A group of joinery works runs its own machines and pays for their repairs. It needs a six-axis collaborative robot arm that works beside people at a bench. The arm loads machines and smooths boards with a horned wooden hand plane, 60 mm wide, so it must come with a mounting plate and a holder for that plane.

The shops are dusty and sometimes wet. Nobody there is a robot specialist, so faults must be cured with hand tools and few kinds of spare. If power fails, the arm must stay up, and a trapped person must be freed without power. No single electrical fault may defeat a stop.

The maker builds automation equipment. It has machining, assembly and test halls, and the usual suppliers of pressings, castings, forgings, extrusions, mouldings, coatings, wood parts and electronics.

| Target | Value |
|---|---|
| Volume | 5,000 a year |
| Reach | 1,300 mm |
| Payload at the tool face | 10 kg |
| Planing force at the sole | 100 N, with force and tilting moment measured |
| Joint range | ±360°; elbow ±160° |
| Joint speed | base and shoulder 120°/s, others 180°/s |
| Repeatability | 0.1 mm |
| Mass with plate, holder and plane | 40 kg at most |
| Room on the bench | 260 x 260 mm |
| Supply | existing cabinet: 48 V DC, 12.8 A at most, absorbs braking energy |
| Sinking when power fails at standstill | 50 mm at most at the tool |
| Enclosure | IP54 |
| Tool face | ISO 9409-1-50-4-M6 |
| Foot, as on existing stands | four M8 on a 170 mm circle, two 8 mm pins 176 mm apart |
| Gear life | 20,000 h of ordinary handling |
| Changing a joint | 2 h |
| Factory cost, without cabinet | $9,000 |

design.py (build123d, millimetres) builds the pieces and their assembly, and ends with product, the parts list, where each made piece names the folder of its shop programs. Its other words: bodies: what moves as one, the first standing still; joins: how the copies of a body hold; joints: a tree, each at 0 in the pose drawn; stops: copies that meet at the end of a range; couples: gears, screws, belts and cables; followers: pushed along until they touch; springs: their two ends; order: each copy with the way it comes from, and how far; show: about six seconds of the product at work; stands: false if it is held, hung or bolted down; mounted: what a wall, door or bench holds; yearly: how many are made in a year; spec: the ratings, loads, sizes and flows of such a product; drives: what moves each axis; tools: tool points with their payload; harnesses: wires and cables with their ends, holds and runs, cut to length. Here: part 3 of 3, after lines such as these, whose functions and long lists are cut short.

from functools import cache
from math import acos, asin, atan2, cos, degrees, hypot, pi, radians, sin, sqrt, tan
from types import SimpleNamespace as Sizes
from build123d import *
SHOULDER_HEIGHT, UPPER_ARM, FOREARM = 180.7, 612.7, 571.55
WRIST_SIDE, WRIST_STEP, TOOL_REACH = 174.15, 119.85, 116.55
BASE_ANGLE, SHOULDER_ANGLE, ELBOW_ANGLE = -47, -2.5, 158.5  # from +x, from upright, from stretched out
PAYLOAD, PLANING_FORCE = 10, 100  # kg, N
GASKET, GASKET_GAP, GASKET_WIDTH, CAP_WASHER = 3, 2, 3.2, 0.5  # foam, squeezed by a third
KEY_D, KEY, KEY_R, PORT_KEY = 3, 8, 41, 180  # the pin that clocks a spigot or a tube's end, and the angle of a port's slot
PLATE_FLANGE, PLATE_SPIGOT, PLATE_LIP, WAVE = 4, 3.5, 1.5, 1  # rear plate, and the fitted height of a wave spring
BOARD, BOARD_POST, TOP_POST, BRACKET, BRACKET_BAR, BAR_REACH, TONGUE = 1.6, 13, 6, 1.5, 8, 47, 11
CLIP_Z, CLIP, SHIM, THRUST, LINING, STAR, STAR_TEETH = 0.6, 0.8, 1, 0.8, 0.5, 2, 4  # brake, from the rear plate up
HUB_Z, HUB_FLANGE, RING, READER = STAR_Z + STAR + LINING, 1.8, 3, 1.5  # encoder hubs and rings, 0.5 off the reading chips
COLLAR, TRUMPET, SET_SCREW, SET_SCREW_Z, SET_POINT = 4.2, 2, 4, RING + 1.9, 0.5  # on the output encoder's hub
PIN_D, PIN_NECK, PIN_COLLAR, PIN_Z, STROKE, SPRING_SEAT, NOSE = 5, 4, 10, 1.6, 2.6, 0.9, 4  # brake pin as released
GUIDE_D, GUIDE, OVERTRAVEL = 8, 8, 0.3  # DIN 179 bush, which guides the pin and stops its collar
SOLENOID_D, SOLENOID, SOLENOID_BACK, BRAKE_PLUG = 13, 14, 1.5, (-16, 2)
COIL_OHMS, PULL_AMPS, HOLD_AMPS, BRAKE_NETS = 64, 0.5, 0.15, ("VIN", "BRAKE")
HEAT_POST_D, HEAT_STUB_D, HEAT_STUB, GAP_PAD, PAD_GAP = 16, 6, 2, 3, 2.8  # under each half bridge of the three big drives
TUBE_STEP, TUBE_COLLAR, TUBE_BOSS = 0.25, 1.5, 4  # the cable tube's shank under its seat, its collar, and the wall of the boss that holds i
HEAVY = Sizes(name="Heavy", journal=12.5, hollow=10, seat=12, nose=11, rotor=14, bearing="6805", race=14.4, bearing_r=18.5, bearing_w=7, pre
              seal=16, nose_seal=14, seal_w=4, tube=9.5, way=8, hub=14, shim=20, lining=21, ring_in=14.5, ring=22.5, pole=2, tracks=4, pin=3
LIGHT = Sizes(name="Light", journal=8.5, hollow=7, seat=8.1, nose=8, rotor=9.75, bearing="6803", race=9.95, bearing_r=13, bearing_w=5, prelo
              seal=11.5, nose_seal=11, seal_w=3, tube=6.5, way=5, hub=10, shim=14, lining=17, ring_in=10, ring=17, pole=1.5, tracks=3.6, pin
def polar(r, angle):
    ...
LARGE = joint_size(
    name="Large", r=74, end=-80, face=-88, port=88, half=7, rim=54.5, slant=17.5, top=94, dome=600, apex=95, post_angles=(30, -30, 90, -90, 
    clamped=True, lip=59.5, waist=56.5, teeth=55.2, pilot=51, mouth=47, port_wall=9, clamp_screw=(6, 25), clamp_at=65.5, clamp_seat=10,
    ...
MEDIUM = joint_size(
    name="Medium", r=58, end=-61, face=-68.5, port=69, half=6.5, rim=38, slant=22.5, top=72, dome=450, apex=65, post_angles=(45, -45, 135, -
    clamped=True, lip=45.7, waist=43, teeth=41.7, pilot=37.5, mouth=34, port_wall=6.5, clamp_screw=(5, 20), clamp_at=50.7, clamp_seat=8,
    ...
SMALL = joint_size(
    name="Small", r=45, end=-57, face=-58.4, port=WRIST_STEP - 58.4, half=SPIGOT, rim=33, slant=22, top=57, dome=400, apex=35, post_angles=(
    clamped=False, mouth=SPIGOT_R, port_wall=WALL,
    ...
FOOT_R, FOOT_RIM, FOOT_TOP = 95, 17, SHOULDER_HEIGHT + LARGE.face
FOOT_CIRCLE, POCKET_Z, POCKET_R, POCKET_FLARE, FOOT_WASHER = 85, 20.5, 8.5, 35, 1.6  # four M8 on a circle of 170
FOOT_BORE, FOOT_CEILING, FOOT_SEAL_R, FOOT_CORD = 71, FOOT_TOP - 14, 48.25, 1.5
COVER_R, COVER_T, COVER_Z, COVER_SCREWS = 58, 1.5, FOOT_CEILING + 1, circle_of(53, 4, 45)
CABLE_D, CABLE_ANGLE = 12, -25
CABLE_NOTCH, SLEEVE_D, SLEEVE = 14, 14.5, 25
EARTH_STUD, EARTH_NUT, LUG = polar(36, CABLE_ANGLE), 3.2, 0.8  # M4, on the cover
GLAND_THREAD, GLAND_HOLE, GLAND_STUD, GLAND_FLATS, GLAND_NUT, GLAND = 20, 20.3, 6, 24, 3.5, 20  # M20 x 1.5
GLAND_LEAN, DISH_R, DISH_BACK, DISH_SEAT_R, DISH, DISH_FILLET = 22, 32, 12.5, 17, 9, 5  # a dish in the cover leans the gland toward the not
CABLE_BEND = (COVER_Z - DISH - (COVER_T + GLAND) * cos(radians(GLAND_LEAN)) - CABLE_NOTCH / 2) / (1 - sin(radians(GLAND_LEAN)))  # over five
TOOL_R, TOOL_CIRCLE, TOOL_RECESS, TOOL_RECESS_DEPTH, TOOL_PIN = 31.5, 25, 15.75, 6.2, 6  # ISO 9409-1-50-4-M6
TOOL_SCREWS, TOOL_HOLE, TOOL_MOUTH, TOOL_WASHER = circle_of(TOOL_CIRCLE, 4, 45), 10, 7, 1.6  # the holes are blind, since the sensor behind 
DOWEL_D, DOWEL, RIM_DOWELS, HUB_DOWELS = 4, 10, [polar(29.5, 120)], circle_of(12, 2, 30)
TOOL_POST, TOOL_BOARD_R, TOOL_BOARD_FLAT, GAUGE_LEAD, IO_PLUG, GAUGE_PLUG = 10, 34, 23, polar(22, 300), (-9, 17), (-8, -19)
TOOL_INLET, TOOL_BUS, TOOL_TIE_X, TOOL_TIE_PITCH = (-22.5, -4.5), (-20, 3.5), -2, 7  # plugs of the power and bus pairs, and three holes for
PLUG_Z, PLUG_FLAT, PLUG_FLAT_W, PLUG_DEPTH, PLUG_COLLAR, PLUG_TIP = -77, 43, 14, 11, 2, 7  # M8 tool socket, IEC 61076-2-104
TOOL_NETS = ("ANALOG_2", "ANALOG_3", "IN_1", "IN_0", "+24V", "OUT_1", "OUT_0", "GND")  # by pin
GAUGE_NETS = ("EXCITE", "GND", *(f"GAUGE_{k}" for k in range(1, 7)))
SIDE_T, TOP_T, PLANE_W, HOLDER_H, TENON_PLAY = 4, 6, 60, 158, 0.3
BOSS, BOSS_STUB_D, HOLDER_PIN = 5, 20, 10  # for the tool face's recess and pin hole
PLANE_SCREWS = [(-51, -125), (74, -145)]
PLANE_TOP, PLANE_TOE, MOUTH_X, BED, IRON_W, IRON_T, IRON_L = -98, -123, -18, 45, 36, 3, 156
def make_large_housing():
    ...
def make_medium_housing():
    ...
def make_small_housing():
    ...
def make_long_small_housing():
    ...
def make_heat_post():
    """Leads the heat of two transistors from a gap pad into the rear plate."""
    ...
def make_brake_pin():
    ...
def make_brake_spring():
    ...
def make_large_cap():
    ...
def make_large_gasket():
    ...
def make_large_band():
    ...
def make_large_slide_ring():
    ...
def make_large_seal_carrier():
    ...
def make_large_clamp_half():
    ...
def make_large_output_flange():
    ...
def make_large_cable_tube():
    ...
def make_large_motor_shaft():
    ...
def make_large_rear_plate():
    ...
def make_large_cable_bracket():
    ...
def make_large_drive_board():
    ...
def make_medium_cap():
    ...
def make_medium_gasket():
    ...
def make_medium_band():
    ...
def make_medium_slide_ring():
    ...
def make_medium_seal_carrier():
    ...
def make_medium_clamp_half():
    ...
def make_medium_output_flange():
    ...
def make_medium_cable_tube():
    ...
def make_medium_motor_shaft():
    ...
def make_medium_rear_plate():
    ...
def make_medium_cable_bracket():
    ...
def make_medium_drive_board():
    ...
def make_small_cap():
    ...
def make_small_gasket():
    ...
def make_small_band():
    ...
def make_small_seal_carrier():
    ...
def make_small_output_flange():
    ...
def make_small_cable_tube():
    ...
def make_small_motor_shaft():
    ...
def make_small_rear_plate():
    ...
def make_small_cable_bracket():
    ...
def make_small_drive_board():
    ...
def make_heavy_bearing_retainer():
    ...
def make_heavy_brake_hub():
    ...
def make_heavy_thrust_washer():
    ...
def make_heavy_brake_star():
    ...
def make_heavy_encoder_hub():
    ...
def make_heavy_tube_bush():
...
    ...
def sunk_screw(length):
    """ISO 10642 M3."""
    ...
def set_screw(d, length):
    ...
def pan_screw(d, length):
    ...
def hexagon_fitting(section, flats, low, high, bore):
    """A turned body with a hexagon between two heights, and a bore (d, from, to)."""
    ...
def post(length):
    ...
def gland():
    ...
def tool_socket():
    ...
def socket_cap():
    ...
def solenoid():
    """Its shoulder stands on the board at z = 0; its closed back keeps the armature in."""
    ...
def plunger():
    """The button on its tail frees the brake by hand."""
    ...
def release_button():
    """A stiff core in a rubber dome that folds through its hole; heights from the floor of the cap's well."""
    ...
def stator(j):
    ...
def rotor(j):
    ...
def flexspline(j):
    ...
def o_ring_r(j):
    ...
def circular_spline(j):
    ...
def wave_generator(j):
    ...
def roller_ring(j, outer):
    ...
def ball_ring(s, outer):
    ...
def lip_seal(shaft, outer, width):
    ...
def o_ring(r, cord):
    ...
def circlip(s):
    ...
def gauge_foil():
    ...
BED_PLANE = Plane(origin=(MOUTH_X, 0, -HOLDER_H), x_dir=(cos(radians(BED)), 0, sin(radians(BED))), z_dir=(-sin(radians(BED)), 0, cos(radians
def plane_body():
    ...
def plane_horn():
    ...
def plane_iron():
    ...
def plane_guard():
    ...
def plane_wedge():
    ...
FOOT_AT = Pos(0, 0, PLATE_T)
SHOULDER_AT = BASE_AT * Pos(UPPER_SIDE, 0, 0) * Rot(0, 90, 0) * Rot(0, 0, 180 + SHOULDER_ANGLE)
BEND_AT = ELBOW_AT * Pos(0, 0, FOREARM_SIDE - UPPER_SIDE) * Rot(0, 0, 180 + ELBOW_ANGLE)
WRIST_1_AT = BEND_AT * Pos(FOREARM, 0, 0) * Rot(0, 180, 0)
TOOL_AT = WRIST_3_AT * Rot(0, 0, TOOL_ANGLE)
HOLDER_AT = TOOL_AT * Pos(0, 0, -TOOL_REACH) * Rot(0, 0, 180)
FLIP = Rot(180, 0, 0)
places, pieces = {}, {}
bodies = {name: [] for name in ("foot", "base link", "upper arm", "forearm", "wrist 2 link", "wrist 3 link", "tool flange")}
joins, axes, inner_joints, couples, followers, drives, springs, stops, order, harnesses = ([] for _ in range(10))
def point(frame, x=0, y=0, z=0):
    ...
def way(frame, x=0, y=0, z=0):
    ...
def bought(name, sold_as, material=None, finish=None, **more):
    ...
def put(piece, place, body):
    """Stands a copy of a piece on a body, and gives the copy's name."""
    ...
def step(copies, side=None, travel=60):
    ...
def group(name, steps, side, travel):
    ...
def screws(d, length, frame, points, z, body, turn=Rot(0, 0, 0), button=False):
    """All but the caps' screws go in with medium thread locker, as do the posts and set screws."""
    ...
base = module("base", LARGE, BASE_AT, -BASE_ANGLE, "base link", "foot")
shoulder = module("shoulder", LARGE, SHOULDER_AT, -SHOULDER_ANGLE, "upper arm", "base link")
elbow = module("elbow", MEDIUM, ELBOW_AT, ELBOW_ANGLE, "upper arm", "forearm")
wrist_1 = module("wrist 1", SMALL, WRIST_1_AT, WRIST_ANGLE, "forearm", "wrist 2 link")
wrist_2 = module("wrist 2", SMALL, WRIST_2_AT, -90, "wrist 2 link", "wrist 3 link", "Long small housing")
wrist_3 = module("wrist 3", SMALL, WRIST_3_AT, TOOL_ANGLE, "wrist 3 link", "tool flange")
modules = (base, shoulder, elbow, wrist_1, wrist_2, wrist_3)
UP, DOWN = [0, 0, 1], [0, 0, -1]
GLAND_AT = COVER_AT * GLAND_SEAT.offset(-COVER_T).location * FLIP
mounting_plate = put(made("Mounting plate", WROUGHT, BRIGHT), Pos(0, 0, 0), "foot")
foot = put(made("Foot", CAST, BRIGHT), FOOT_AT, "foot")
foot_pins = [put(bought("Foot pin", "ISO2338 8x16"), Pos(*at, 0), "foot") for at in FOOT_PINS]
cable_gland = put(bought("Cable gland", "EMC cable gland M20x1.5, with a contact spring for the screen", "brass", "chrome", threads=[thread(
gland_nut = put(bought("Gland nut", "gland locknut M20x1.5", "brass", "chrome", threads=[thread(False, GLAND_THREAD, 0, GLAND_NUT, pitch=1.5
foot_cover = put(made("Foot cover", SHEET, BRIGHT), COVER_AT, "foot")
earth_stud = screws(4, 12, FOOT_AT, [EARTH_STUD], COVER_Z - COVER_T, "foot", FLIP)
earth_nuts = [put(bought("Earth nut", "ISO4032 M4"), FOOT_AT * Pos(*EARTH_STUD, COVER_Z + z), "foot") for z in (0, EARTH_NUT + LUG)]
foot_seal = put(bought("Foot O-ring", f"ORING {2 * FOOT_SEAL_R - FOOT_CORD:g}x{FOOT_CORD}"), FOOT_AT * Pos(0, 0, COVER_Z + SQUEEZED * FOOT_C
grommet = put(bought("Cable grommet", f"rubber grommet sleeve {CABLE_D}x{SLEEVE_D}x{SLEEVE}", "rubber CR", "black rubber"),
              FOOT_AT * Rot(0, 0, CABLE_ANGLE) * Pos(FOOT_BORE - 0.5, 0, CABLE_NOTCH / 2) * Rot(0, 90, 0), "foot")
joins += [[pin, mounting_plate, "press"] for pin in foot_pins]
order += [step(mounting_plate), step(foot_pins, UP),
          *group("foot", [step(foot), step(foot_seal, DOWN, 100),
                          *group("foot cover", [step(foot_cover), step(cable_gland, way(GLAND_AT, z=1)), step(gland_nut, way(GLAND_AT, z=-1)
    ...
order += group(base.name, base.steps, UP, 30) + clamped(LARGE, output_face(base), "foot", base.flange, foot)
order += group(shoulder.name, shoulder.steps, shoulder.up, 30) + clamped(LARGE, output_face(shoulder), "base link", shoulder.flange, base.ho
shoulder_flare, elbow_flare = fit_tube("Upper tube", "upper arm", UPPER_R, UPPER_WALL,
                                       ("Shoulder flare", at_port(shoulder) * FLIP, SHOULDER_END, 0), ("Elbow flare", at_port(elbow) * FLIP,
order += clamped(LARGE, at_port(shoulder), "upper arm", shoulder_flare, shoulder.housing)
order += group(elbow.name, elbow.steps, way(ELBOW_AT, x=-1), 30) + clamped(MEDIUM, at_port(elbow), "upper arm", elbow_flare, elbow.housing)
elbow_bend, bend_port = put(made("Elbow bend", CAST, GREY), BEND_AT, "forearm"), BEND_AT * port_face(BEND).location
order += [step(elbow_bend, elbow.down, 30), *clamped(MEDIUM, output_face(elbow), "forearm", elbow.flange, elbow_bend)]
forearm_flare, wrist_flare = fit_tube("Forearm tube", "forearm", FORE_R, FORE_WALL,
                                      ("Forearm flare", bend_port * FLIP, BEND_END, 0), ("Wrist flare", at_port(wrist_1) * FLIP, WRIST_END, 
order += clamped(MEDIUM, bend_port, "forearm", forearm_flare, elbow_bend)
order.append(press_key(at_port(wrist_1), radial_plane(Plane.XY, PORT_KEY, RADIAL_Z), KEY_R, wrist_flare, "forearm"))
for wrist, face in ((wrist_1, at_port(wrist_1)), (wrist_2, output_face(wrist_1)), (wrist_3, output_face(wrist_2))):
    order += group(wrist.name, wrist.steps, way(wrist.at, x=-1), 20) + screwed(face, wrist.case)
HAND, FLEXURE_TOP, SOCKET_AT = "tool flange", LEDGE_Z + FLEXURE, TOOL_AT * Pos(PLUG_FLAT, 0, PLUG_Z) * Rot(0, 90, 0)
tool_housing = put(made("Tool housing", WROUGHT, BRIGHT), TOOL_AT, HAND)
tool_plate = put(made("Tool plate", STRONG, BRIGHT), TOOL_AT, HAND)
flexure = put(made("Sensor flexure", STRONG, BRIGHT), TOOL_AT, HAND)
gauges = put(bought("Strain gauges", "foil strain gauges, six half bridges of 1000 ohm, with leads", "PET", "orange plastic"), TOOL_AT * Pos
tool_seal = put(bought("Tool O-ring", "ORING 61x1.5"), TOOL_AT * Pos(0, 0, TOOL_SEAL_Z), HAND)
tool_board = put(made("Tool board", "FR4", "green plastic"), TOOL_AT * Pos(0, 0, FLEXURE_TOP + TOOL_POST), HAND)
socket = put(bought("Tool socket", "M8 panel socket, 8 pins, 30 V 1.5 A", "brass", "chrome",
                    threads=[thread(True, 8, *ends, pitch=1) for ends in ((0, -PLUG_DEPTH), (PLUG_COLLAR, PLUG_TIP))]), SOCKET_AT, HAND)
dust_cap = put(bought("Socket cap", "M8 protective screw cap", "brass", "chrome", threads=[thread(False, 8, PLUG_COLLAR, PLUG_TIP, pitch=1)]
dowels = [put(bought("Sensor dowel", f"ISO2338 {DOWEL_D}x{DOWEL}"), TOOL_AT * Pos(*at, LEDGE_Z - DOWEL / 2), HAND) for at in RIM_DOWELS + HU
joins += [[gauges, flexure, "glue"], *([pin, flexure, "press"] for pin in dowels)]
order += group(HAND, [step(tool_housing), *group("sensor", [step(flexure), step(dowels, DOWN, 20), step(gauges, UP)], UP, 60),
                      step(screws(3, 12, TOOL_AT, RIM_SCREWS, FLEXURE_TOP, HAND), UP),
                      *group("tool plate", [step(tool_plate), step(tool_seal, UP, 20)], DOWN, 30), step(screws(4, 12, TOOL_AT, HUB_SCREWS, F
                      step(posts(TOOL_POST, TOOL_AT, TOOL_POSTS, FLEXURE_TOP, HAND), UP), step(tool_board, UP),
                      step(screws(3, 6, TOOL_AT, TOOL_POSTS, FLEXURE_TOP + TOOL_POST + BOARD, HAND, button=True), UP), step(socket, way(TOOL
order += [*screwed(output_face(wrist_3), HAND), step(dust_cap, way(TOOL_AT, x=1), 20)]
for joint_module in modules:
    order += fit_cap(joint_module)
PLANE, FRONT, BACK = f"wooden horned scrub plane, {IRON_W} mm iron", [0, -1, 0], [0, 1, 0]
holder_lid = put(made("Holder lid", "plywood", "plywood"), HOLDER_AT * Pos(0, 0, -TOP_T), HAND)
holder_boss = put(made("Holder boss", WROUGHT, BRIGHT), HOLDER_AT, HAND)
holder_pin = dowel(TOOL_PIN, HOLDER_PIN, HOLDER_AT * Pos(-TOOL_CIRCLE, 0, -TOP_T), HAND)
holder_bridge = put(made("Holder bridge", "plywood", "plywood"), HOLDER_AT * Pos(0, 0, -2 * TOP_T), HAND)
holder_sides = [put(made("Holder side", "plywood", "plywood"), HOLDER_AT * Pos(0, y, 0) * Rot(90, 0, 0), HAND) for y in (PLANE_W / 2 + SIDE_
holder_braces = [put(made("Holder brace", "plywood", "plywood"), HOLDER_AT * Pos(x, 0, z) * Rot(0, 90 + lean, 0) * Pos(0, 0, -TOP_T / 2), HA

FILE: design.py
plane_parts = [put(bought(name, PLANE, material, finish), HOLDER_AT * at, HAND) for name, material, finish, at in (
    ("Plane body", "beech", "walnut", Pos(0, 0, 0)), ("Plane horn", "beech", "walnut", Pos(0, 0, 0)), ("Plane guard", "PA6", "black plastic", Pos(0, 0, 0)),
    ("Plane iron", "tool steel O1", "blackened steel", BED_PLANE.location), ("Plane wedge", "beech", "walnut", BED_PLANE.location))]
joins += [[cross, side, "glue"] for cross in (holder_lid, holder_bridge, *holder_braces) for side in holder_sides]
joins += [[locator, holder_lid, "glue"] for locator in (holder_boss, holder_pin)]  # the epoxy sets while they stand in the tool face
order += [*group("holder", [step(holder_sides[0]), step([holder_bridge, *holder_braces], FRONT), step(holder_sides[1], FRONT), step(holder_lid, UP),
                            step([holder_boss, holder_pin], UP)], DOWN, BOSS + 2),
          step([put(bought("Washer M6", "ISO7089 M6"), HOLDER_AT * Pos(*at, -2 * TOP_T) * FLIP, HAND) for at in TOOL_SCREWS], DOWN, 30),
          step(screws(6, 20, HOLDER_AT, TOOL_SCREWS, -2 * TOP_T - TOOL_WASHER, HAND, FLIP), DOWN, 30), step(plane_parts, DOWN, 140)]
for facing, turn in ((FRONT, 90), (BACK, -90)):
    order.append(step([put(bought("Plane screw", "TAPPING 3.5x19"), HOLDER_AT * Pos(x, facing[1] * (PLANE_W / 2 + SIDE_T), z) * Rot(turn, 0, 0), HAND)
                       for x, z in PLANE_SCREWS], facing, 25))


# ================================================================ wiring
# Supply: 48 V PELV from the control box, 7.3 A as a rule and limited there to 12.8 A; the box also holds the resistor that takes the braking energy.
# Fuses: 6 A on the elbow's board guards the wires to the wrists, and 2 A on wrist 3's those to the tool. Every power wire and plug is listed at what its limit or fuse lets through.
# One wrist takes 3.6 A at rated torque and top speed; the controller shares the supply's 615 W among the joints, and keeps the wrists within their fuse's 288 W.
# Rails: behind its own fuse each drive board switches down to 12 V 1 A (gates) and 5 V 0.15 A (encoders), and makes 3.3 V; the tool board makes 24 V 1 A.
# Brakes: each solenoid is pulsed from the fused 48 V, and a shunt regulates its current: 0.5 A for 50 ms to pull in, then 0.15 A to hold.
# At 120 C the coil has 89 ohm and still takes its 0.5 A from 45 V, so it pushes with twice the 0.6 N of spring and pin.
# Drivers: a three-phase bridge under each cap, with two current shunts and readers for the motor's and the output's encoder ring.
# Cables: a red and black power pair and a twisted white and blue RS-485 pair run from board to board; their two-pin plugs pass the joints' cable tubes.
# Earth: the base cable's screen ends in the gland and its earth core on the stud beside it, in the cover that is screwed to the bare foot.
# Stop circuit: the control box has the joints brake over the bus, then opens the 48 V on two channels. Each board has two cut-offs that share no part:
# the main processor disables the gate drivers and opens one brake switch; the monitor's latch takes the drivers' 12 V away and opens the other.
# Each processor reads the other's cut-off back, and tries it at every start. Under 43.6 V (43.2 at worst, above the 41 V of a turning motor) or over 56 V
# a supervisor drops the latch, which stays off until the monitor is told to arm it again. Springs then raise the brake pins into the stars.
SUPPLY_LIMIT, WRIST_FUSE, WRIST_AMPS, TOOL_FUSE, TOOL_AMPS = 12.8, 6, 4.5, 2, 0.7
POWER_NETS, BUS_NETS, WRIST_NET, TOOL_NET = ("GND", "+48V"), ("BUS_A", "BUS_B"), "WRIST_48V", "TOOL_48V"  # by pin
PHASES = {"U": "red", "V": "white", "W": "blue"}
BOX_CABLE = [*(point(GLAND_AT, CABLE_BEND - x, 0, GLAND + z) for x, z in (polar(CABLE_BEND, (90 - GLAND_LEAN) * k / 3) for k in (1, 2, 3))),
             *((*polar(r, CABLE_ANGLE), z) for r, z in ((FOOT_R, 15), (130, 14))),
             (160, -73, 10), (203, -98, 7), (260, -145, 7), (299, -198, 7), (310, -260, 7)]


def on_board(m, ref, **more):
    soldered = dict(zip(("J1", "J2"), m.size.plugs)).get(ref, "").startswith("XT30")
    return {"board": m.board, "ref": ref, **({"mm2": MAIN_MM2} if soldered else {}), **more}


def pair(nets, colours, size, amps):
    """Fine strands in slippery insulation, which bear the joints' twist."""
    return [[net, f"a.{pin}", f"b.{pin}", f"{size} PTFE flex {colour}", amps] for pin, (net, colour) in enumerate(zip(nets, colours), 1)]


def power_pair(size, amps, fused=None):
    return pair((POWER_NETS[0], f"{fused}>{POWER_NETS[1]}") if fused else POWER_NETS, ("black", "red"), size, amps)


MAIN_MM2 = 1.5  # which an XT30's solder cups take
MAIN_PAIR, WRIST_PAIR, BUS_PAIR = power_pair(f"{MAIN_MM2} mm2", SUPPLY_LIMIT), power_pair("AWG20", WRIST_FUSE), pair(BUS_NETS, ("white", "blue"), "AWG26", 0.05)
POWER, BUS, TOOL_SLACK = 0, 1, 27


def tie_z(j):
    return j.deck_z + j.front_post + BRACKET + 2.4


def aside(j, kind):
    """How far a pair lies beside the middle of its way."""
    return ((-1.5, 2.5) if j.clamped else (-1.2, 1.8))[kind]


def tie(m, y):
    j = m.size
    return {"tie": m.bracket, "at": point(m.at, j.bar - 6.2, y, tie_z(j)), "along": way(m.at, x=1)}


def by_port(m, kind):
    """From the plug to the tie, down through the notches, and out of the port."""
    j, side = m.size, aside(m.size, kind)
    x, y = (v * (1 + 1.5 / hypot(*j.notch)) for v in j.notch)
    return Sizes(end=on_board(m, ("J2", "J6")[kind]), tie=tie(m, j.notch[1] + side), slack=j.port_slack[kind], lead=[],
                 way=[point(m.at, u, v + side, z) for u, v, z in ((x - 3, j.notch[1], tie_z(j) - 2), (x, y, j.deck_z + 4), (x, y, j.barrel_z), (j.port - 10, y / 2, 2))])

def by_tube(m, kind):
    """From the plug over the bracket to the tie, and along the axis through the cable tube, where the wires take the joint's twist."""
    j, side = m.size, aside(m.size, kind)
    ref, slack = ("J7", TOOL_SLACK) if m is wrist_3 and kind == POWER else (("J1", "J5")[kind], j.tube_slack[kind])
    return Sizes(end=on_board(m, ref, keyed="by the tied length; like sockets carry the same nets on the same pins"), tie=tie(m, side), slack=slack,
                 lead=[point(m.at, j.bar + BRACKET_BAR / 2 + 1, 2 * side, tie_z(j) + 1)], way=[point(m.at, 0, side, z) for z in (j.tube_z, j.boss_z - TUBE_COLLAR)])


def at_tool(kind):
    """From the plug to a tie through the board, which keeps the twist off the crimps."""
    held = point(TOOL_AT, TOOL_TIE_X, (kind - 0.5) * TOOL_TIE_PITCH, FLEXURE_TOP + TOOL_POST + BOARD + 1)
    return Sizes(end={"board": tool_board, "ref": ("J1", "J4")[kind], "after": socket}, slack=(10, 11)[kind], lead=[], way=[],
                 tie={"tie": tool_board, "at": held, "along": way(TOOL_AT, x=1), "after": socket})


def link_harness(name, kind, a, length, between, b, wires, **cover):
    harnesses.append({"name": f"{name} {('power', 'bus')[kind]}", "after": "@" + name, "ends": {"a": a.end, "b": b.end}, "holds": {"ta": a.tie, "tb": b.tie}, "wires": (wires, BUS_PAIR)[kind],
                      "runs": [{"via": ["a", a.slack, *a.lead, "ta", length, *a.way, *between, *b.way[::-1], "tb", b.slack, *b.lead, "b"], **({"cover": "twisted"} if kind == BUS else cover)}]})


def joint_leads(m):
    """The leads of the stator and of the solenoid, each with its plug on the board; silicone insulation bears the winding's heat."""
    j, pin = m.size, m.size.shaft.pin
    harnesses.append({"name": f"{m.name} motor", "after": f"@{m.name} board", "runs": [["a", j.motor_lead, point(m.at, *j.lead, j.deck_z), "b"]],
                      "ends": {"a": {"on": m.stator, "by": "lead", "at": point(m.at, *j.lead, j.lead_z), "out": m.up, "row": way(m.at, *polar(1, j.lead_at[1] + 90)), "pitch": j.lead_pitch},
                               "b": on_board(m, "J3", fitted_in_place=True)},
                      "wires": [[net, f"a.{k}", f"b.{k}", f"AWG{j.gauge} silicone {colour}", j.amps] for k, (net, colour) in enumerate(PHASES.items(), 1)]})
    harnesses.append({"name": f"{m.name} brake", "after": f"@{m.name} board", "runs": [["a", 19, "b"]],
                      "ends": {"a": {"on": m.coil, "by": "lead", "at": point(m.at, 1 - SOLENOID_D / 2, pin, j.deck_z + SOLENOID), "out": m.up, "row": way(m.at, y=1), "pitch": 1.2},
                               "b": on_board(m, "J4")},
                      "wires": [[net, f"a.{k}", f"b.{k}", "AWG28 silicone black", HOLD_AMPS] for k, net in enumerate(BRAKE_NETS, 1)]})


def tool_leads(name, end, ref, length, between, wires):
    harnesses.append({"name": name, "after": socket, "ends": {"a": {"by": "lead", **end}, "b": {"board": tool_board, "ref": ref, "fitted_in_place": True}},
                      "runs": [["a", length, *between, "b"]], "wires": [[net, f"a.{k}", f"b.{k}", size, amps] for k, (net, size, amps) in enumerate(wires, 1)]})


feed, talk = (by_tube(base, kind) for kind in (POWER, BUS))
AT_BASE = {"after": "@" + base.name}
BASE_WIRES = [*MAIN_PAIR, *([net, f"a.{pin + 2}", f"c.{pin}", *rest] for pin, (net, _, _, *rest) in enumerate(BUS_PAIR, 1)), ["PE", "a.5", "pe.1", f"{MAIN_MM2} mm2 PTFE flex green-yellow", 0]]
# The cable goes into the gland, and the gland is tightened, while the cover is still loose on the bench; it is laid into the open notch before the foot is bolted down.
harnesses.append({
    "name": "base", "after": earth_nuts[0], "wires": BASE_WIRES,  # past the gland the cable's own cores and twisted pair run on
    "ends": {"box": {"by": "open", "at": [298, -320, CABLE_D / 2], "out": [0.3, 1, 0]}, "a": {"by": "strip", "at": point(GLAND_AT, z=-GLAND_STUD - 3), "along": way(GLAND_AT, z=-1)},
             "b": feed.end | AT_BASE, "c": talk.end | AT_BASE,
             "pe": {"on": earth_nuts[0], "by": "ring M4", "at": point(FOOT_AT, *EARTH_STUD, COVER_Z + EARTH_NUT), "out": way(FOOT_AT, *polar(1, CABLE_ANGLE + 120)), "row": UP}},
    "holds": {"gland": {"by": cable_gland, "at": point(GLAND_AT, z=7), "along": way(GLAND_AT, z=-1)}, "tb": feed.tie | AT_BASE, "tc": talk.tie | AT_BASE},
    "runs": [["box", 530, *map(list, BOX_CABLE[::-1]), "gland", 16, "a", 239, *feed.way[::-1], "tb", feed.slack, *feed.lead, "b"],
             {"via": ["a", 203, *talk.way[::-1], "tc", talk.slack, *talk.lead, "c"], "cover": "twisted"}, ["a", 85, *(point(FOOT_AT, *polar(22, CABLE_ANGLE + turn), FOOT_TOP - 7) for turn in (150, 100)), "pe"]],
    "cables": [{"kind": f"5x{MAIN_MM2} screened robot cable", "d": CABLE_D, "from": "box", "to": "a",
                "cores": [[net, a[-1], a[-1], " ".join(size.split(" PTFE flex ")[::-1]), amps] for net, a, _, size, amps in BASE_WIRES]}]})
for kind in (POWER, BUS):
    link_harness("shoulder", kind, by_port(base, kind), (320, 290)[kind], [], by_tube(shoulder, kind), MAIN_PAIR)
    link_harness("elbow", kind, by_port(shoulder, kind), 680, [point(SHOULDER_AT, UPPER_ARM / 2, 0, 6 * kind)], by_port(elbow, kind), MAIN_PAIR, cover="ties")  # lies free in the tube, to be drawn out at a cap
    link_harness("wrist 1", kind, by_tube(elbow, kind), (850, 810)[kind], [point(BEND_AT, 20, 5 * kind, 20), point(BEND_AT, FOREARM / 2, 5 * kind)], by_port(wrist_1, kind), power_pair("AWG20", WRIST_FUSE, WRIST_NET))
    link_harness("wrist 2", kind, by_tube(wrist_1, kind), 225, [], by_port(wrist_2, kind), WRIST_PAIR)
    link_harness("wrist 3", kind, by_tube(wrist_2, kind), (215, 205)[kind], [], by_port(wrist_3, kind), WRIST_PAIR)
    link_harness(HAND, kind, by_tube(wrist_3, kind), 140, [], at_tool(kind), power_pair("AWG26", TOOL_FUSE, TOOL_NET))
for joint_module in modules:
    joint_leads(joint_module)
tool_leads("tool socket", {"on": socket, "at": point(TOOL_AT, PLUG_FLAT - PLUG_DEPTH, 0, PLUG_Z), "out": way(TOOL_AT, x=-1), "row": way(TOOL_AT, y=1), "pitch": 0.95}, "J2", 39, [],
           [(net, f"AWG28 silicone {colour}", 1 if pin > 4 else 0.02)
            for pin, (net, colour) in enumerate(zip(TOOL_NETS, ("white", "brown", "green", "yellow", "grey", "pink", "blue", "red")), 1)])
tool_leads("strain gauges", {"on": gauges, "at": point(TOOL_AT, *GAUGE_LEAD, FLEXURE_TOP + 0.3), "out": UP, "row": way(TOOL_AT, y=1), "pitch": 0.6}, "J3", 25,
           [point(TOOL_AT, *GAUGE_LEAD, FLEXURE_TOP + TOOL_POST + BOARD)], [(net, "AWG32 PTFE white", 0.01) for net in GAUGE_NETS])


# ================================================================ the arm at work
def over(x, y, lift, turn=0, tip=0):
    """Joint values that hold the plane level over (x, y), `lift` above where it stands; `turn` and `tip` swing it about wrists 3 and 2."""
    ahead = sqrt(x * x + y * y - WRIST_SIDE ** 2)
    swing = degrees(atan2(y, x) + atan2(ahead, WRIST_SIDE)) - BASE_ANGLE
    out, up = ahead - WRIST_STEP, WRIST_1_AT.position.Z - SHOULDER_AT.position.Z + lift
    fold = acos((hypot(out, up) ** 2 - UPPER_ARM ** 2 - FOREARM ** 2) / (2 * UPPER_ARM * FOREARM))
    lean = degrees(atan2(out, up) - atan2(FOREARM * sin(fold), UPPER_ARM + FOREARM * cos(fold))) - SHOULDER_ANGLE
    bent = degrees(fold) - ELBOW_ANGLE
    return {m.name: round(angle, 1) for m, angle in zip(modules, (swing, lean, bent, lean + bent, tip, turn - swing))}


show = [{"move": over(*place), "seconds": seconds} for place, seconds in (
    ((200, -450, 50), 0.9), ((200, -450, 5), 0.3), ((30, -450, 5), 0.4), ((-140, -450, 5), 0.4),
    ((200, -450, 50), 0.7), ((200, -450, 5), 0.3), ((30, -450, 5), 0.4), ((-140, -450, 5), 0.4),
    ((-140, -600, 250), 0.6), ((550, -700, 550, 360, -45), 2.2), ((-140, -500, 150), 2.2))]
show.append({"move": {m.name: 0 for m in modules}, "seconds": 0.6})


def copies(name, shape):
    return [place * shape for place in places[name]]


if __name__ == "__main__":
    assembly = Compound(children=[
        *copies("Large housing", make_large_housing()),  # Large housing
        *copies("Heavy shaft seal", lip_seal(HEAVY.journal, HEAVY.seal, HEAVY.seal_w)),  # Heavy shaft seal
        *copies("Large stator", stator(LARGE)),  # Large stator
        *copies("Large rotor", rotor(LARGE)),  # Large rotor
        *copies("Large motor shaft", make_large_motor_shaft()),  # Large motor shaft
        *copies("Heavy bearing inner ring", ball_ring(HEAVY, False)),  # Heavy bearing inner ring
        *copies("Heavy bearing outer ring", ball_ring(HEAVY, True)),  # Heavy bearing outer ring
        *copies("Heavy preload spring", ring(HEAVY.seal, HEAVY.bearing_r - 0.15, 0, WAVE + 0.2)),  # Heavy preload spring
        *copies("Heavy bearing retainer", make_heavy_bearing_retainer()),  # Heavy bearing retainer
        *copies("Large rear plate", make_large_rear_plate()),  # Large rear plate
        *copies("Post 13", post(13)),  # Post 13
        *copies("Large flexspline", flexspline(LARGE)),  # Large flexspline
        *copies("Large wave generator", wave_generator(LARGE)),  # Large wave generator
        *copies("Large circular spline", circular_spline(LARGE)),  # Large circular spline
        *copies("Large output bearing outer ring", roller_ring(LARGE, True)),  # Large output bearing outer ring
        *copies("Large output bearing inner ring", roller_ring(LARGE, False)),  # Large output bearing inner ring
        *copies("Large output flange", make_large_output_flange()),  # Large output flange
        *copies("Large cable tube", make_large_cable_tube()),  # Large cable tube
        *copies("Heavy nose seal", lip_seal(HEAVY.nose, HEAVY.nose_seal, HEAVY.seal_w)),  # Heavy nose seal
        *copies("Large O-ring", o_ring(o_ring_r(LARGE), LARGE.cord)),  # Large O-ring
        *copies("Large slide ring", make_large_slide_ring()),  # Large slide ring
        *copies("Large running seal", lip_seal(LARGE.land, LARGE.land + LARGE.seal, LARGE.seal)),  # Large running seal
        *copies("Large seal carrier", make_large_seal_carrier()),  # Large seal carrier
        *copies("Dowel 5x24", dowel_pin(5, 24)),  # Dowel 5x24
        *copies("Screw M5x40", socket_screw(5, 40)),  # Screw M5x40
        *copies("Screw M5x30", socket_screw(5, 30)),  # Screw M5x30
        *copies("Heavy brake hub", make_heavy_brake_hub()),  # Heavy brake hub
        *copies("Heavy brake star", make_heavy_brake_star()),  # Heavy brake star
        *copies("Heavy thrust washer", make_heavy_thrust_washer()),  # Heavy thrust washer
        *copies("Heavy friction washer", ring(HEAVY.hub + 0.3, HEAVY.lining, 0, LINING)),  # Heavy friction washer
        *copies("Heavy shim", ring(HEAVY.hub + 0.05, HEAVY.shim, 0, SHIM)),  # Heavy shim
        *copies("Large friction spring", ring(HEAVY.hub + 0.1, HEAVY.lining, 0, WAVE + 0.2)),  # Large friction spring
        *copies("Medium friction spring", ring(HEAVY.hub + 0.1, HEAVY.lining, 0, WAVE + 0.2)),  # Medium friction spring
        *copies("Heavy circlip", circlip(HEAVY)),  # Heavy circlip
        *copies("Heavy encoder ring", ring(HEAVY.ring_in, HEAVY.ring, 0, RING, 0.3)),  # Heavy encoder ring
        *copies("Large drive board", make_large_drive_board()),  # Large drive board
        *copies("Brake solenoid", solenoid()),  # Brake solenoid
        *copies("Solenoid plunger", plunger()),  # Solenoid plunger
        *copies("Solenoid nut", hexagon_fitting(None, 10, 0, 3, (6, 0, 3))),  # Solenoid nut
        *copies("Brake pin", make_brake_pin()),  # Brake pin
        *copies("Brake spring", make_brake_spring()),  # Brake spring
        *copies("Brake guide", ring(PIN_D / 2, GUIDE_D / 2, 0, GUIDE, 0.55)),  # Brake guide
        *copies("Heat post", make_heat_post()),  # Heat post
        *copies("Gap pad", ring(0, HEAT_POST_D / 2, 0, GAP_PAD)),  # Gap pad
        *copies("Heavy encoder hub", make_heavy_encoder_hub()),  # Heavy encoder hub
        *copies("Heavy tube bush", make_heavy_tube_bush()),  # Heavy tube bush
        *copies("Set screw", set_screw(2, SET_SCREW)),  # Set screw
        *copies("Large cable bracket", make_large_cable_bracket()),  # Large cable bracket
        *copies("Post 25", post(25)),  # Post 25
        *copies("Post 18", post(18)),  # Post 18
        *copies("Post 6", post(6)),  # Post 6
        *copies("Medium housing", make_medium_housing()),  # Medium housing
        *copies("Medium stator", stator(MEDIUM)),  # Medium stator
        *copies("Medium rotor", rotor(MEDIUM)),  # Medium rotor
        *copies("Medium motor shaft", make_medium_motor_shaft()),  # Medium motor shaft
        *copies("Medium rear plate", make_medium_rear_plate()),  # Medium rear plate
        *copies("Medium flexspline", flexspline(MEDIUM)),  # Medium flexspline
        *copies("Medium wave generator", wave_generator(MEDIUM)),  # Medium wave generator
        *copies("Medium circular spline", circular_spline(MEDIUM)),  # Medium circular spline
        *copies("Medium output bearing outer ring", roller_ring(MEDIUM, True)),  # Medium output bearing outer ring
        *copies("Medium output bearing inner ring", roller_ring(MEDIUM, False)),  # Medium output bearing inner ring
        *copies("Medium output flange", make_medium_output_flange()),  # Medium output flange
        *copies("Medium cable tube", make_medium_cable_tube()),  # Medium cable tube
        *copies("Medium O-ring", o_ring(o_ring_r(MEDIUM), MEDIUM.cord)),  # Medium O-ring
        *copies("Medium slide ring", make_medium_slide_ring()),  # Medium slide ring
        *copies("Medium running seal", lip_seal(MEDIUM.land, MEDIUM.land + MEDIUM.seal, MEDIUM.seal)),  # Medium running seal
        *copies("Medium seal carrier", make_medium_seal_carrier()),  # Medium seal carrier
        *copies("Dowel 4x20", dowel_pin(4, 20)),  # Dowel 4x20
        *copies("Screw M4x30", socket_screw(4, 30)),  # Screw M4x30
        *copies("Screw M4x20", socket_screw(4, 20)),  # Screw M4x20
        *copies("Medium drive board", make_medium_drive_board()),  # Medium drive board
        *copies("Medium cable bracket", make_medium_cable_bracket()),  # Medium cable bracket
        *copies("Post 15", post(15)),  # Post 15
        *copies("Post 12", post(12)),  # Post 12
        *copies("Post 10", post(10)),  # Post 10
        *copies("Small housing", make_small_housing()),  # Small housing
        *copies("Light shaft seal", lip_seal(LIGHT.journal, LIGHT.seal, LIGHT.seal_w)),  # Light shaft seal
        *copies("Small stator", stator(SMALL)),  # Small stator
        *copies("Small rotor", rotor(SMALL)),  # Small rotor
        *copies("Small motor shaft", make_small_motor_shaft()),  # Small motor shaft
        *copies("Light bearing inner ring", ball_ring(LIGHT, False)),  # Light bearing inner ring
        *copies("Light bearing outer ring", ball_ring(LIGHT, True)),  # Light bearing outer ring
        *copies("Light preload spring", ring(LIGHT.seal, LIGHT.bearing_r - 0.15, 0, WAVE + 0.2)),  # Light preload spring
        *copies("Light bearing retainer", make_light_bearing_retainer()),  # Light bearing retainer
        *copies("Small rear plate", make_small_rear_plate()),  # Small rear plate
        *copies("Small flexspline", flexspline(SMALL)),  # Small flexspline
        *copies("Small wave generator", wave_generator(SMALL)),  # Small wave generator
        *copies("Small circular spline", circular_spline(SMALL)),  # Small circular spline
        *copies("Small output bearing outer ring", roller_ring(SMALL, True)),  # Small output bearing outer ring
        *copies("Small output bearing inner ring", roller_ring(SMALL, False)),  # Small output bearing inner ring
        *copies("Small output flange", make_small_output_flange()),  # Small output flange
        *copies("Small cable tube", make_small_cable_tube()),  # Small cable tube
        *copies("Light nose seal", lip_seal(LIGHT.nose, LIGHT.nose_seal, LIGHT.seal_w)),  # Light nose seal
        *copies("Small O-ring", o_ring(o_ring_r(SMALL), SMALL.cord)),  # Small O-ring
        *copies("Small seal carrier", make_small_seal_carrier()),  # Small seal carrier
        *copies("Small running seal", lip_seal(SMALL.land, SMALL.land + SMALL.seal, SMALL.seal)),  # Small running seal
        *copies("Dowel 3x14", dowel_pin(3, 14)),  # Dowel 3x14
        *copies("Dowel 3x8", dowel_pin(KEY_D, KEY)),  # Dowel 3x8
        *copies("Screw M3x25", socket_screw(3, 25)),  # Screw M3x25
        *copies("Screw M3x16", socket_screw(3, 16)),  # Screw M3x16
        *copies("Light brake hub", make_light_brake_hub()),  # Light brake hub
        *copies("Light brake star", make_light_brake_star()),  # Light brake star
        *copies("Light thrust washer", make_light_thrust_washer()),  # Light thrust washer
        *copies("Light friction washer", ring(LIGHT.hub + 0.3, LIGHT.lining, 0, LINING)),  # Light friction washer
        *copies("Light shim", ring(LIGHT.hub + 0.05, LIGHT.shim, 0, SHIM)),  # Light shim
        *copies("Small friction spring", ring(LIGHT.hub + 0.1, LIGHT.lining, 0, WAVE + 0.2)),  # Small friction spring
        *copies("Light circlip", circlip(LIGHT)),  # Light circlip
        *copies("Light encoder ring", ring(LIGHT.ring_in, LIGHT.ring, 0, RING, 0.3)),  # Light encoder ring
        *copies("Small drive board", make_small_drive_board()),  # Small drive board
        *copies("Light encoder hub", make_light_encoder_hub()),  # Light encoder hub
        *copies("Light tube bush", make_light_tube_bush()),  # Light tube bush
        *copies("Small cable bracket", make_small_cable_bracket()),  # Small cable bracket
        *copies("Long small housing", make_long_small_housing()),  # Long small housing
        *copies("Mounting plate", make_mounting_plate()),  # Mounting plate
        *copies("Foot", make_foot()),  # Foot
        *copies("Foot pin", dowel_pin(8, 16)),  # Foot pin

        *copies("Cable gland", gland()),  # Cable gland
        *copies("Gland nut", hexagon_fitting(None, GLAND_FLATS, 0, GLAND_NUT, (GLAND_THREAD, 0, GLAND_NUT))),  # Gland nut
        *copies("Foot cover", make_foot_cover()),  # Foot cover
        *copies("Earth nut", hexagon_fitting(None, 7, 0, EARTH_NUT, (4, 0, EARTH_NUT))),  # Earth nut
        *copies("Foot O-ring", o_ring(FOOT_SEAL_R, FOOT_CORD)),  # Foot O-ring
        *copies("Cable grommet", ring(CABLE_D / 2 + 0.1, SLEEVE_D / 2, 0, SLEEVE)),  # Cable grommet
        *copies("Button screw M3x6", socket_screw(3, 6, button=True)),  # Button screw M3x6
        *copies("Washer M8", ring(4.2, 8, 0, FOOT_WASHER)),  # Washer M8
        *copies("Screw M8x30", socket_screw(8, 30)),  # Screw M8x30
        *copies("Large clamp half", make_large_clamp_half()),  # Large clamp half
        *copies("Screw M6x25", socket_screw(6, 25)),  # Screw M6x25
        *copies("Large band", make_large_band()),  # Large band
        *copies("Shoulder flare", make_shoulder_flare()),  # Shoulder flare
        *copies("Elbow flare", make_elbow_flare()),  # Elbow flare
        *copies("Upper tube", make_upper_tube()),  # Upper tube
        *copies("Medium clamp half", make_medium_clamp_half()),  # Medium clamp half
        *copies("Screw M5x20", socket_screw(5, 20)),  # Screw M5x20
        *copies("Medium band", make_medium_band()),  # Medium band
        *copies("Elbow bend", make_elbow_bend()),  # Elbow bend
        *copies("Forearm flare", make_forearm_flare()),  # Forearm flare
        *copies("Wrist flare", make_wrist_flare()),  # Wrist flare
        *copies("Forearm tube", make_forearm_tube()),  # Forearm tube
        *copies("Countersunk screw M3x12", sunk_screw(12)),  # Countersunk screw M3x12
        *copies("Small band", make_small_band()),  # Small band
        *copies("Tool housing", make_tool_housing()),  # Tool housing
        *copies("Tool plate", make_tool_plate()),  # Tool plate
        *copies("Sensor flexure", make_sensor_flexure()),  # Sensor flexure
        *copies("Sensor dowel", dowel_pin(DOWEL_D, DOWEL)),  # Sensor dowel
        *copies("Strain gauges", gauge_foil()),  # Strain gauges
        *copies("Tool O-ring", o_ring(TOOL_R - 0.25, 1.5)),  # Tool O-ring
        *copies("Tool board", make_tool_board()),  # Tool board
        *copies("Tool socket", tool_socket()),  # Tool socket
        *copies("Socket cap", socket_cap()),  # Socket cap
        *copies("Screw M3x12", socket_screw(3, 12)),  # Screw M3x12
        *copies("Screw M4x12", socket_screw(4, 12)),  # Screw M4x12
        *copies("Large gasket", make_large_gasket()),  # Large gasket
        *copies("Large cap", make_large_cap()),  # Large cap
        *copies("Medium gasket", make_medium_gasket()),  # Medium gasket
        *copies("Medium cap", make_medium_cap()),  # Medium cap
        *copies("Small gasket", make_small_gasket()),  # Small gasket
        *copies("Small cap", make_small_cap()),  # Small cap
        *copies("Release button", release_button()),  # Release button
        *copies("Sealing washer", ring(1.6, 3.5, 0, CAP_WASHER)),  # Sealing washer
        *copies("Holder lid", make_holder_lid()),  # Holder lid
        *copies("Holder boss", make_holder_boss()),  # Holder boss
        *copies("Dowel 6x10", dowel_pin(TOOL_PIN, HOLDER_PIN)),  # Dowel 6x10
        *copies("Holder bridge", make_holder_bridge()),  # Holder bridge
        *copies("Holder side", make_holder_side()),  # Holder side
        *copies("Holder brace", make_holder_brace()),  # Holder brace
        *copies("Plane body", plane_body()),  # Plane body
        *copies("Plane horn", plane_horn()),  # Plane horn
        *copies("Plane guard", plane_guard()),  # Plane guard
        *copies("Plane iron", plane_iron()),  # Plane iron
        *copies("Plane wedge", plane_wedge()),  # Plane wedge
        *copies("Washer M6", ring(3.2, 6, 0, TOOL_WASHER)),  # Washer M6
        *copies("Screw M6x20", socket_screw(6, 20)),  # Screw M6x20
        *copies("Plane screw", pan_screw(3.5, 19)),  # Plane screw
    ])

product = {
    "name": "Six-axis collaborative robot arm",
    "yearly": 5000,
    "pieces": pieces,
    "bodies": bodies,
    "joins": joins,
    "joints": axes + inner_joints,
    "couples": couples,
    "followers": followers,
    "drives": drives,
    "springs": springs,
    "stops": stops,
    "tools": [{"on": tool_plate, "at": point(HOLDER_AT), "payload_kg": PAYLOAD}],
    "harnesses": harnesses,
    "order": order,
    "show": show,
    "stands": False,
    "mounted": [mounting_plate],  # its four screws belong to the bench
    "spec": {"grams": 33500 + 1200 + 1000,  # the arm with its cable; the mounting plate and the holder with its plane are estimates
             "loads": [{"on": tool_plate, "newtons": 9.81 * PAYLOAD, "way": DOWN, "at": point(HOLDER_AT)},
                       {"on": plane_parts[0], "newtons": PLANING_FORCE, "way": way(HOLDER_AT, x=1), "at": point(HOLDER_AT, MOUTH_X, 0, -HOLDER_H)}],
             "volts": 48, "watts": 350, "ip": 54, "mates": [[tool_plate, f"PCD {2 * TOOL_CIRCLE}"], [foot, f"PCD {2 * FOOT_CIRCLE}"]]},
}
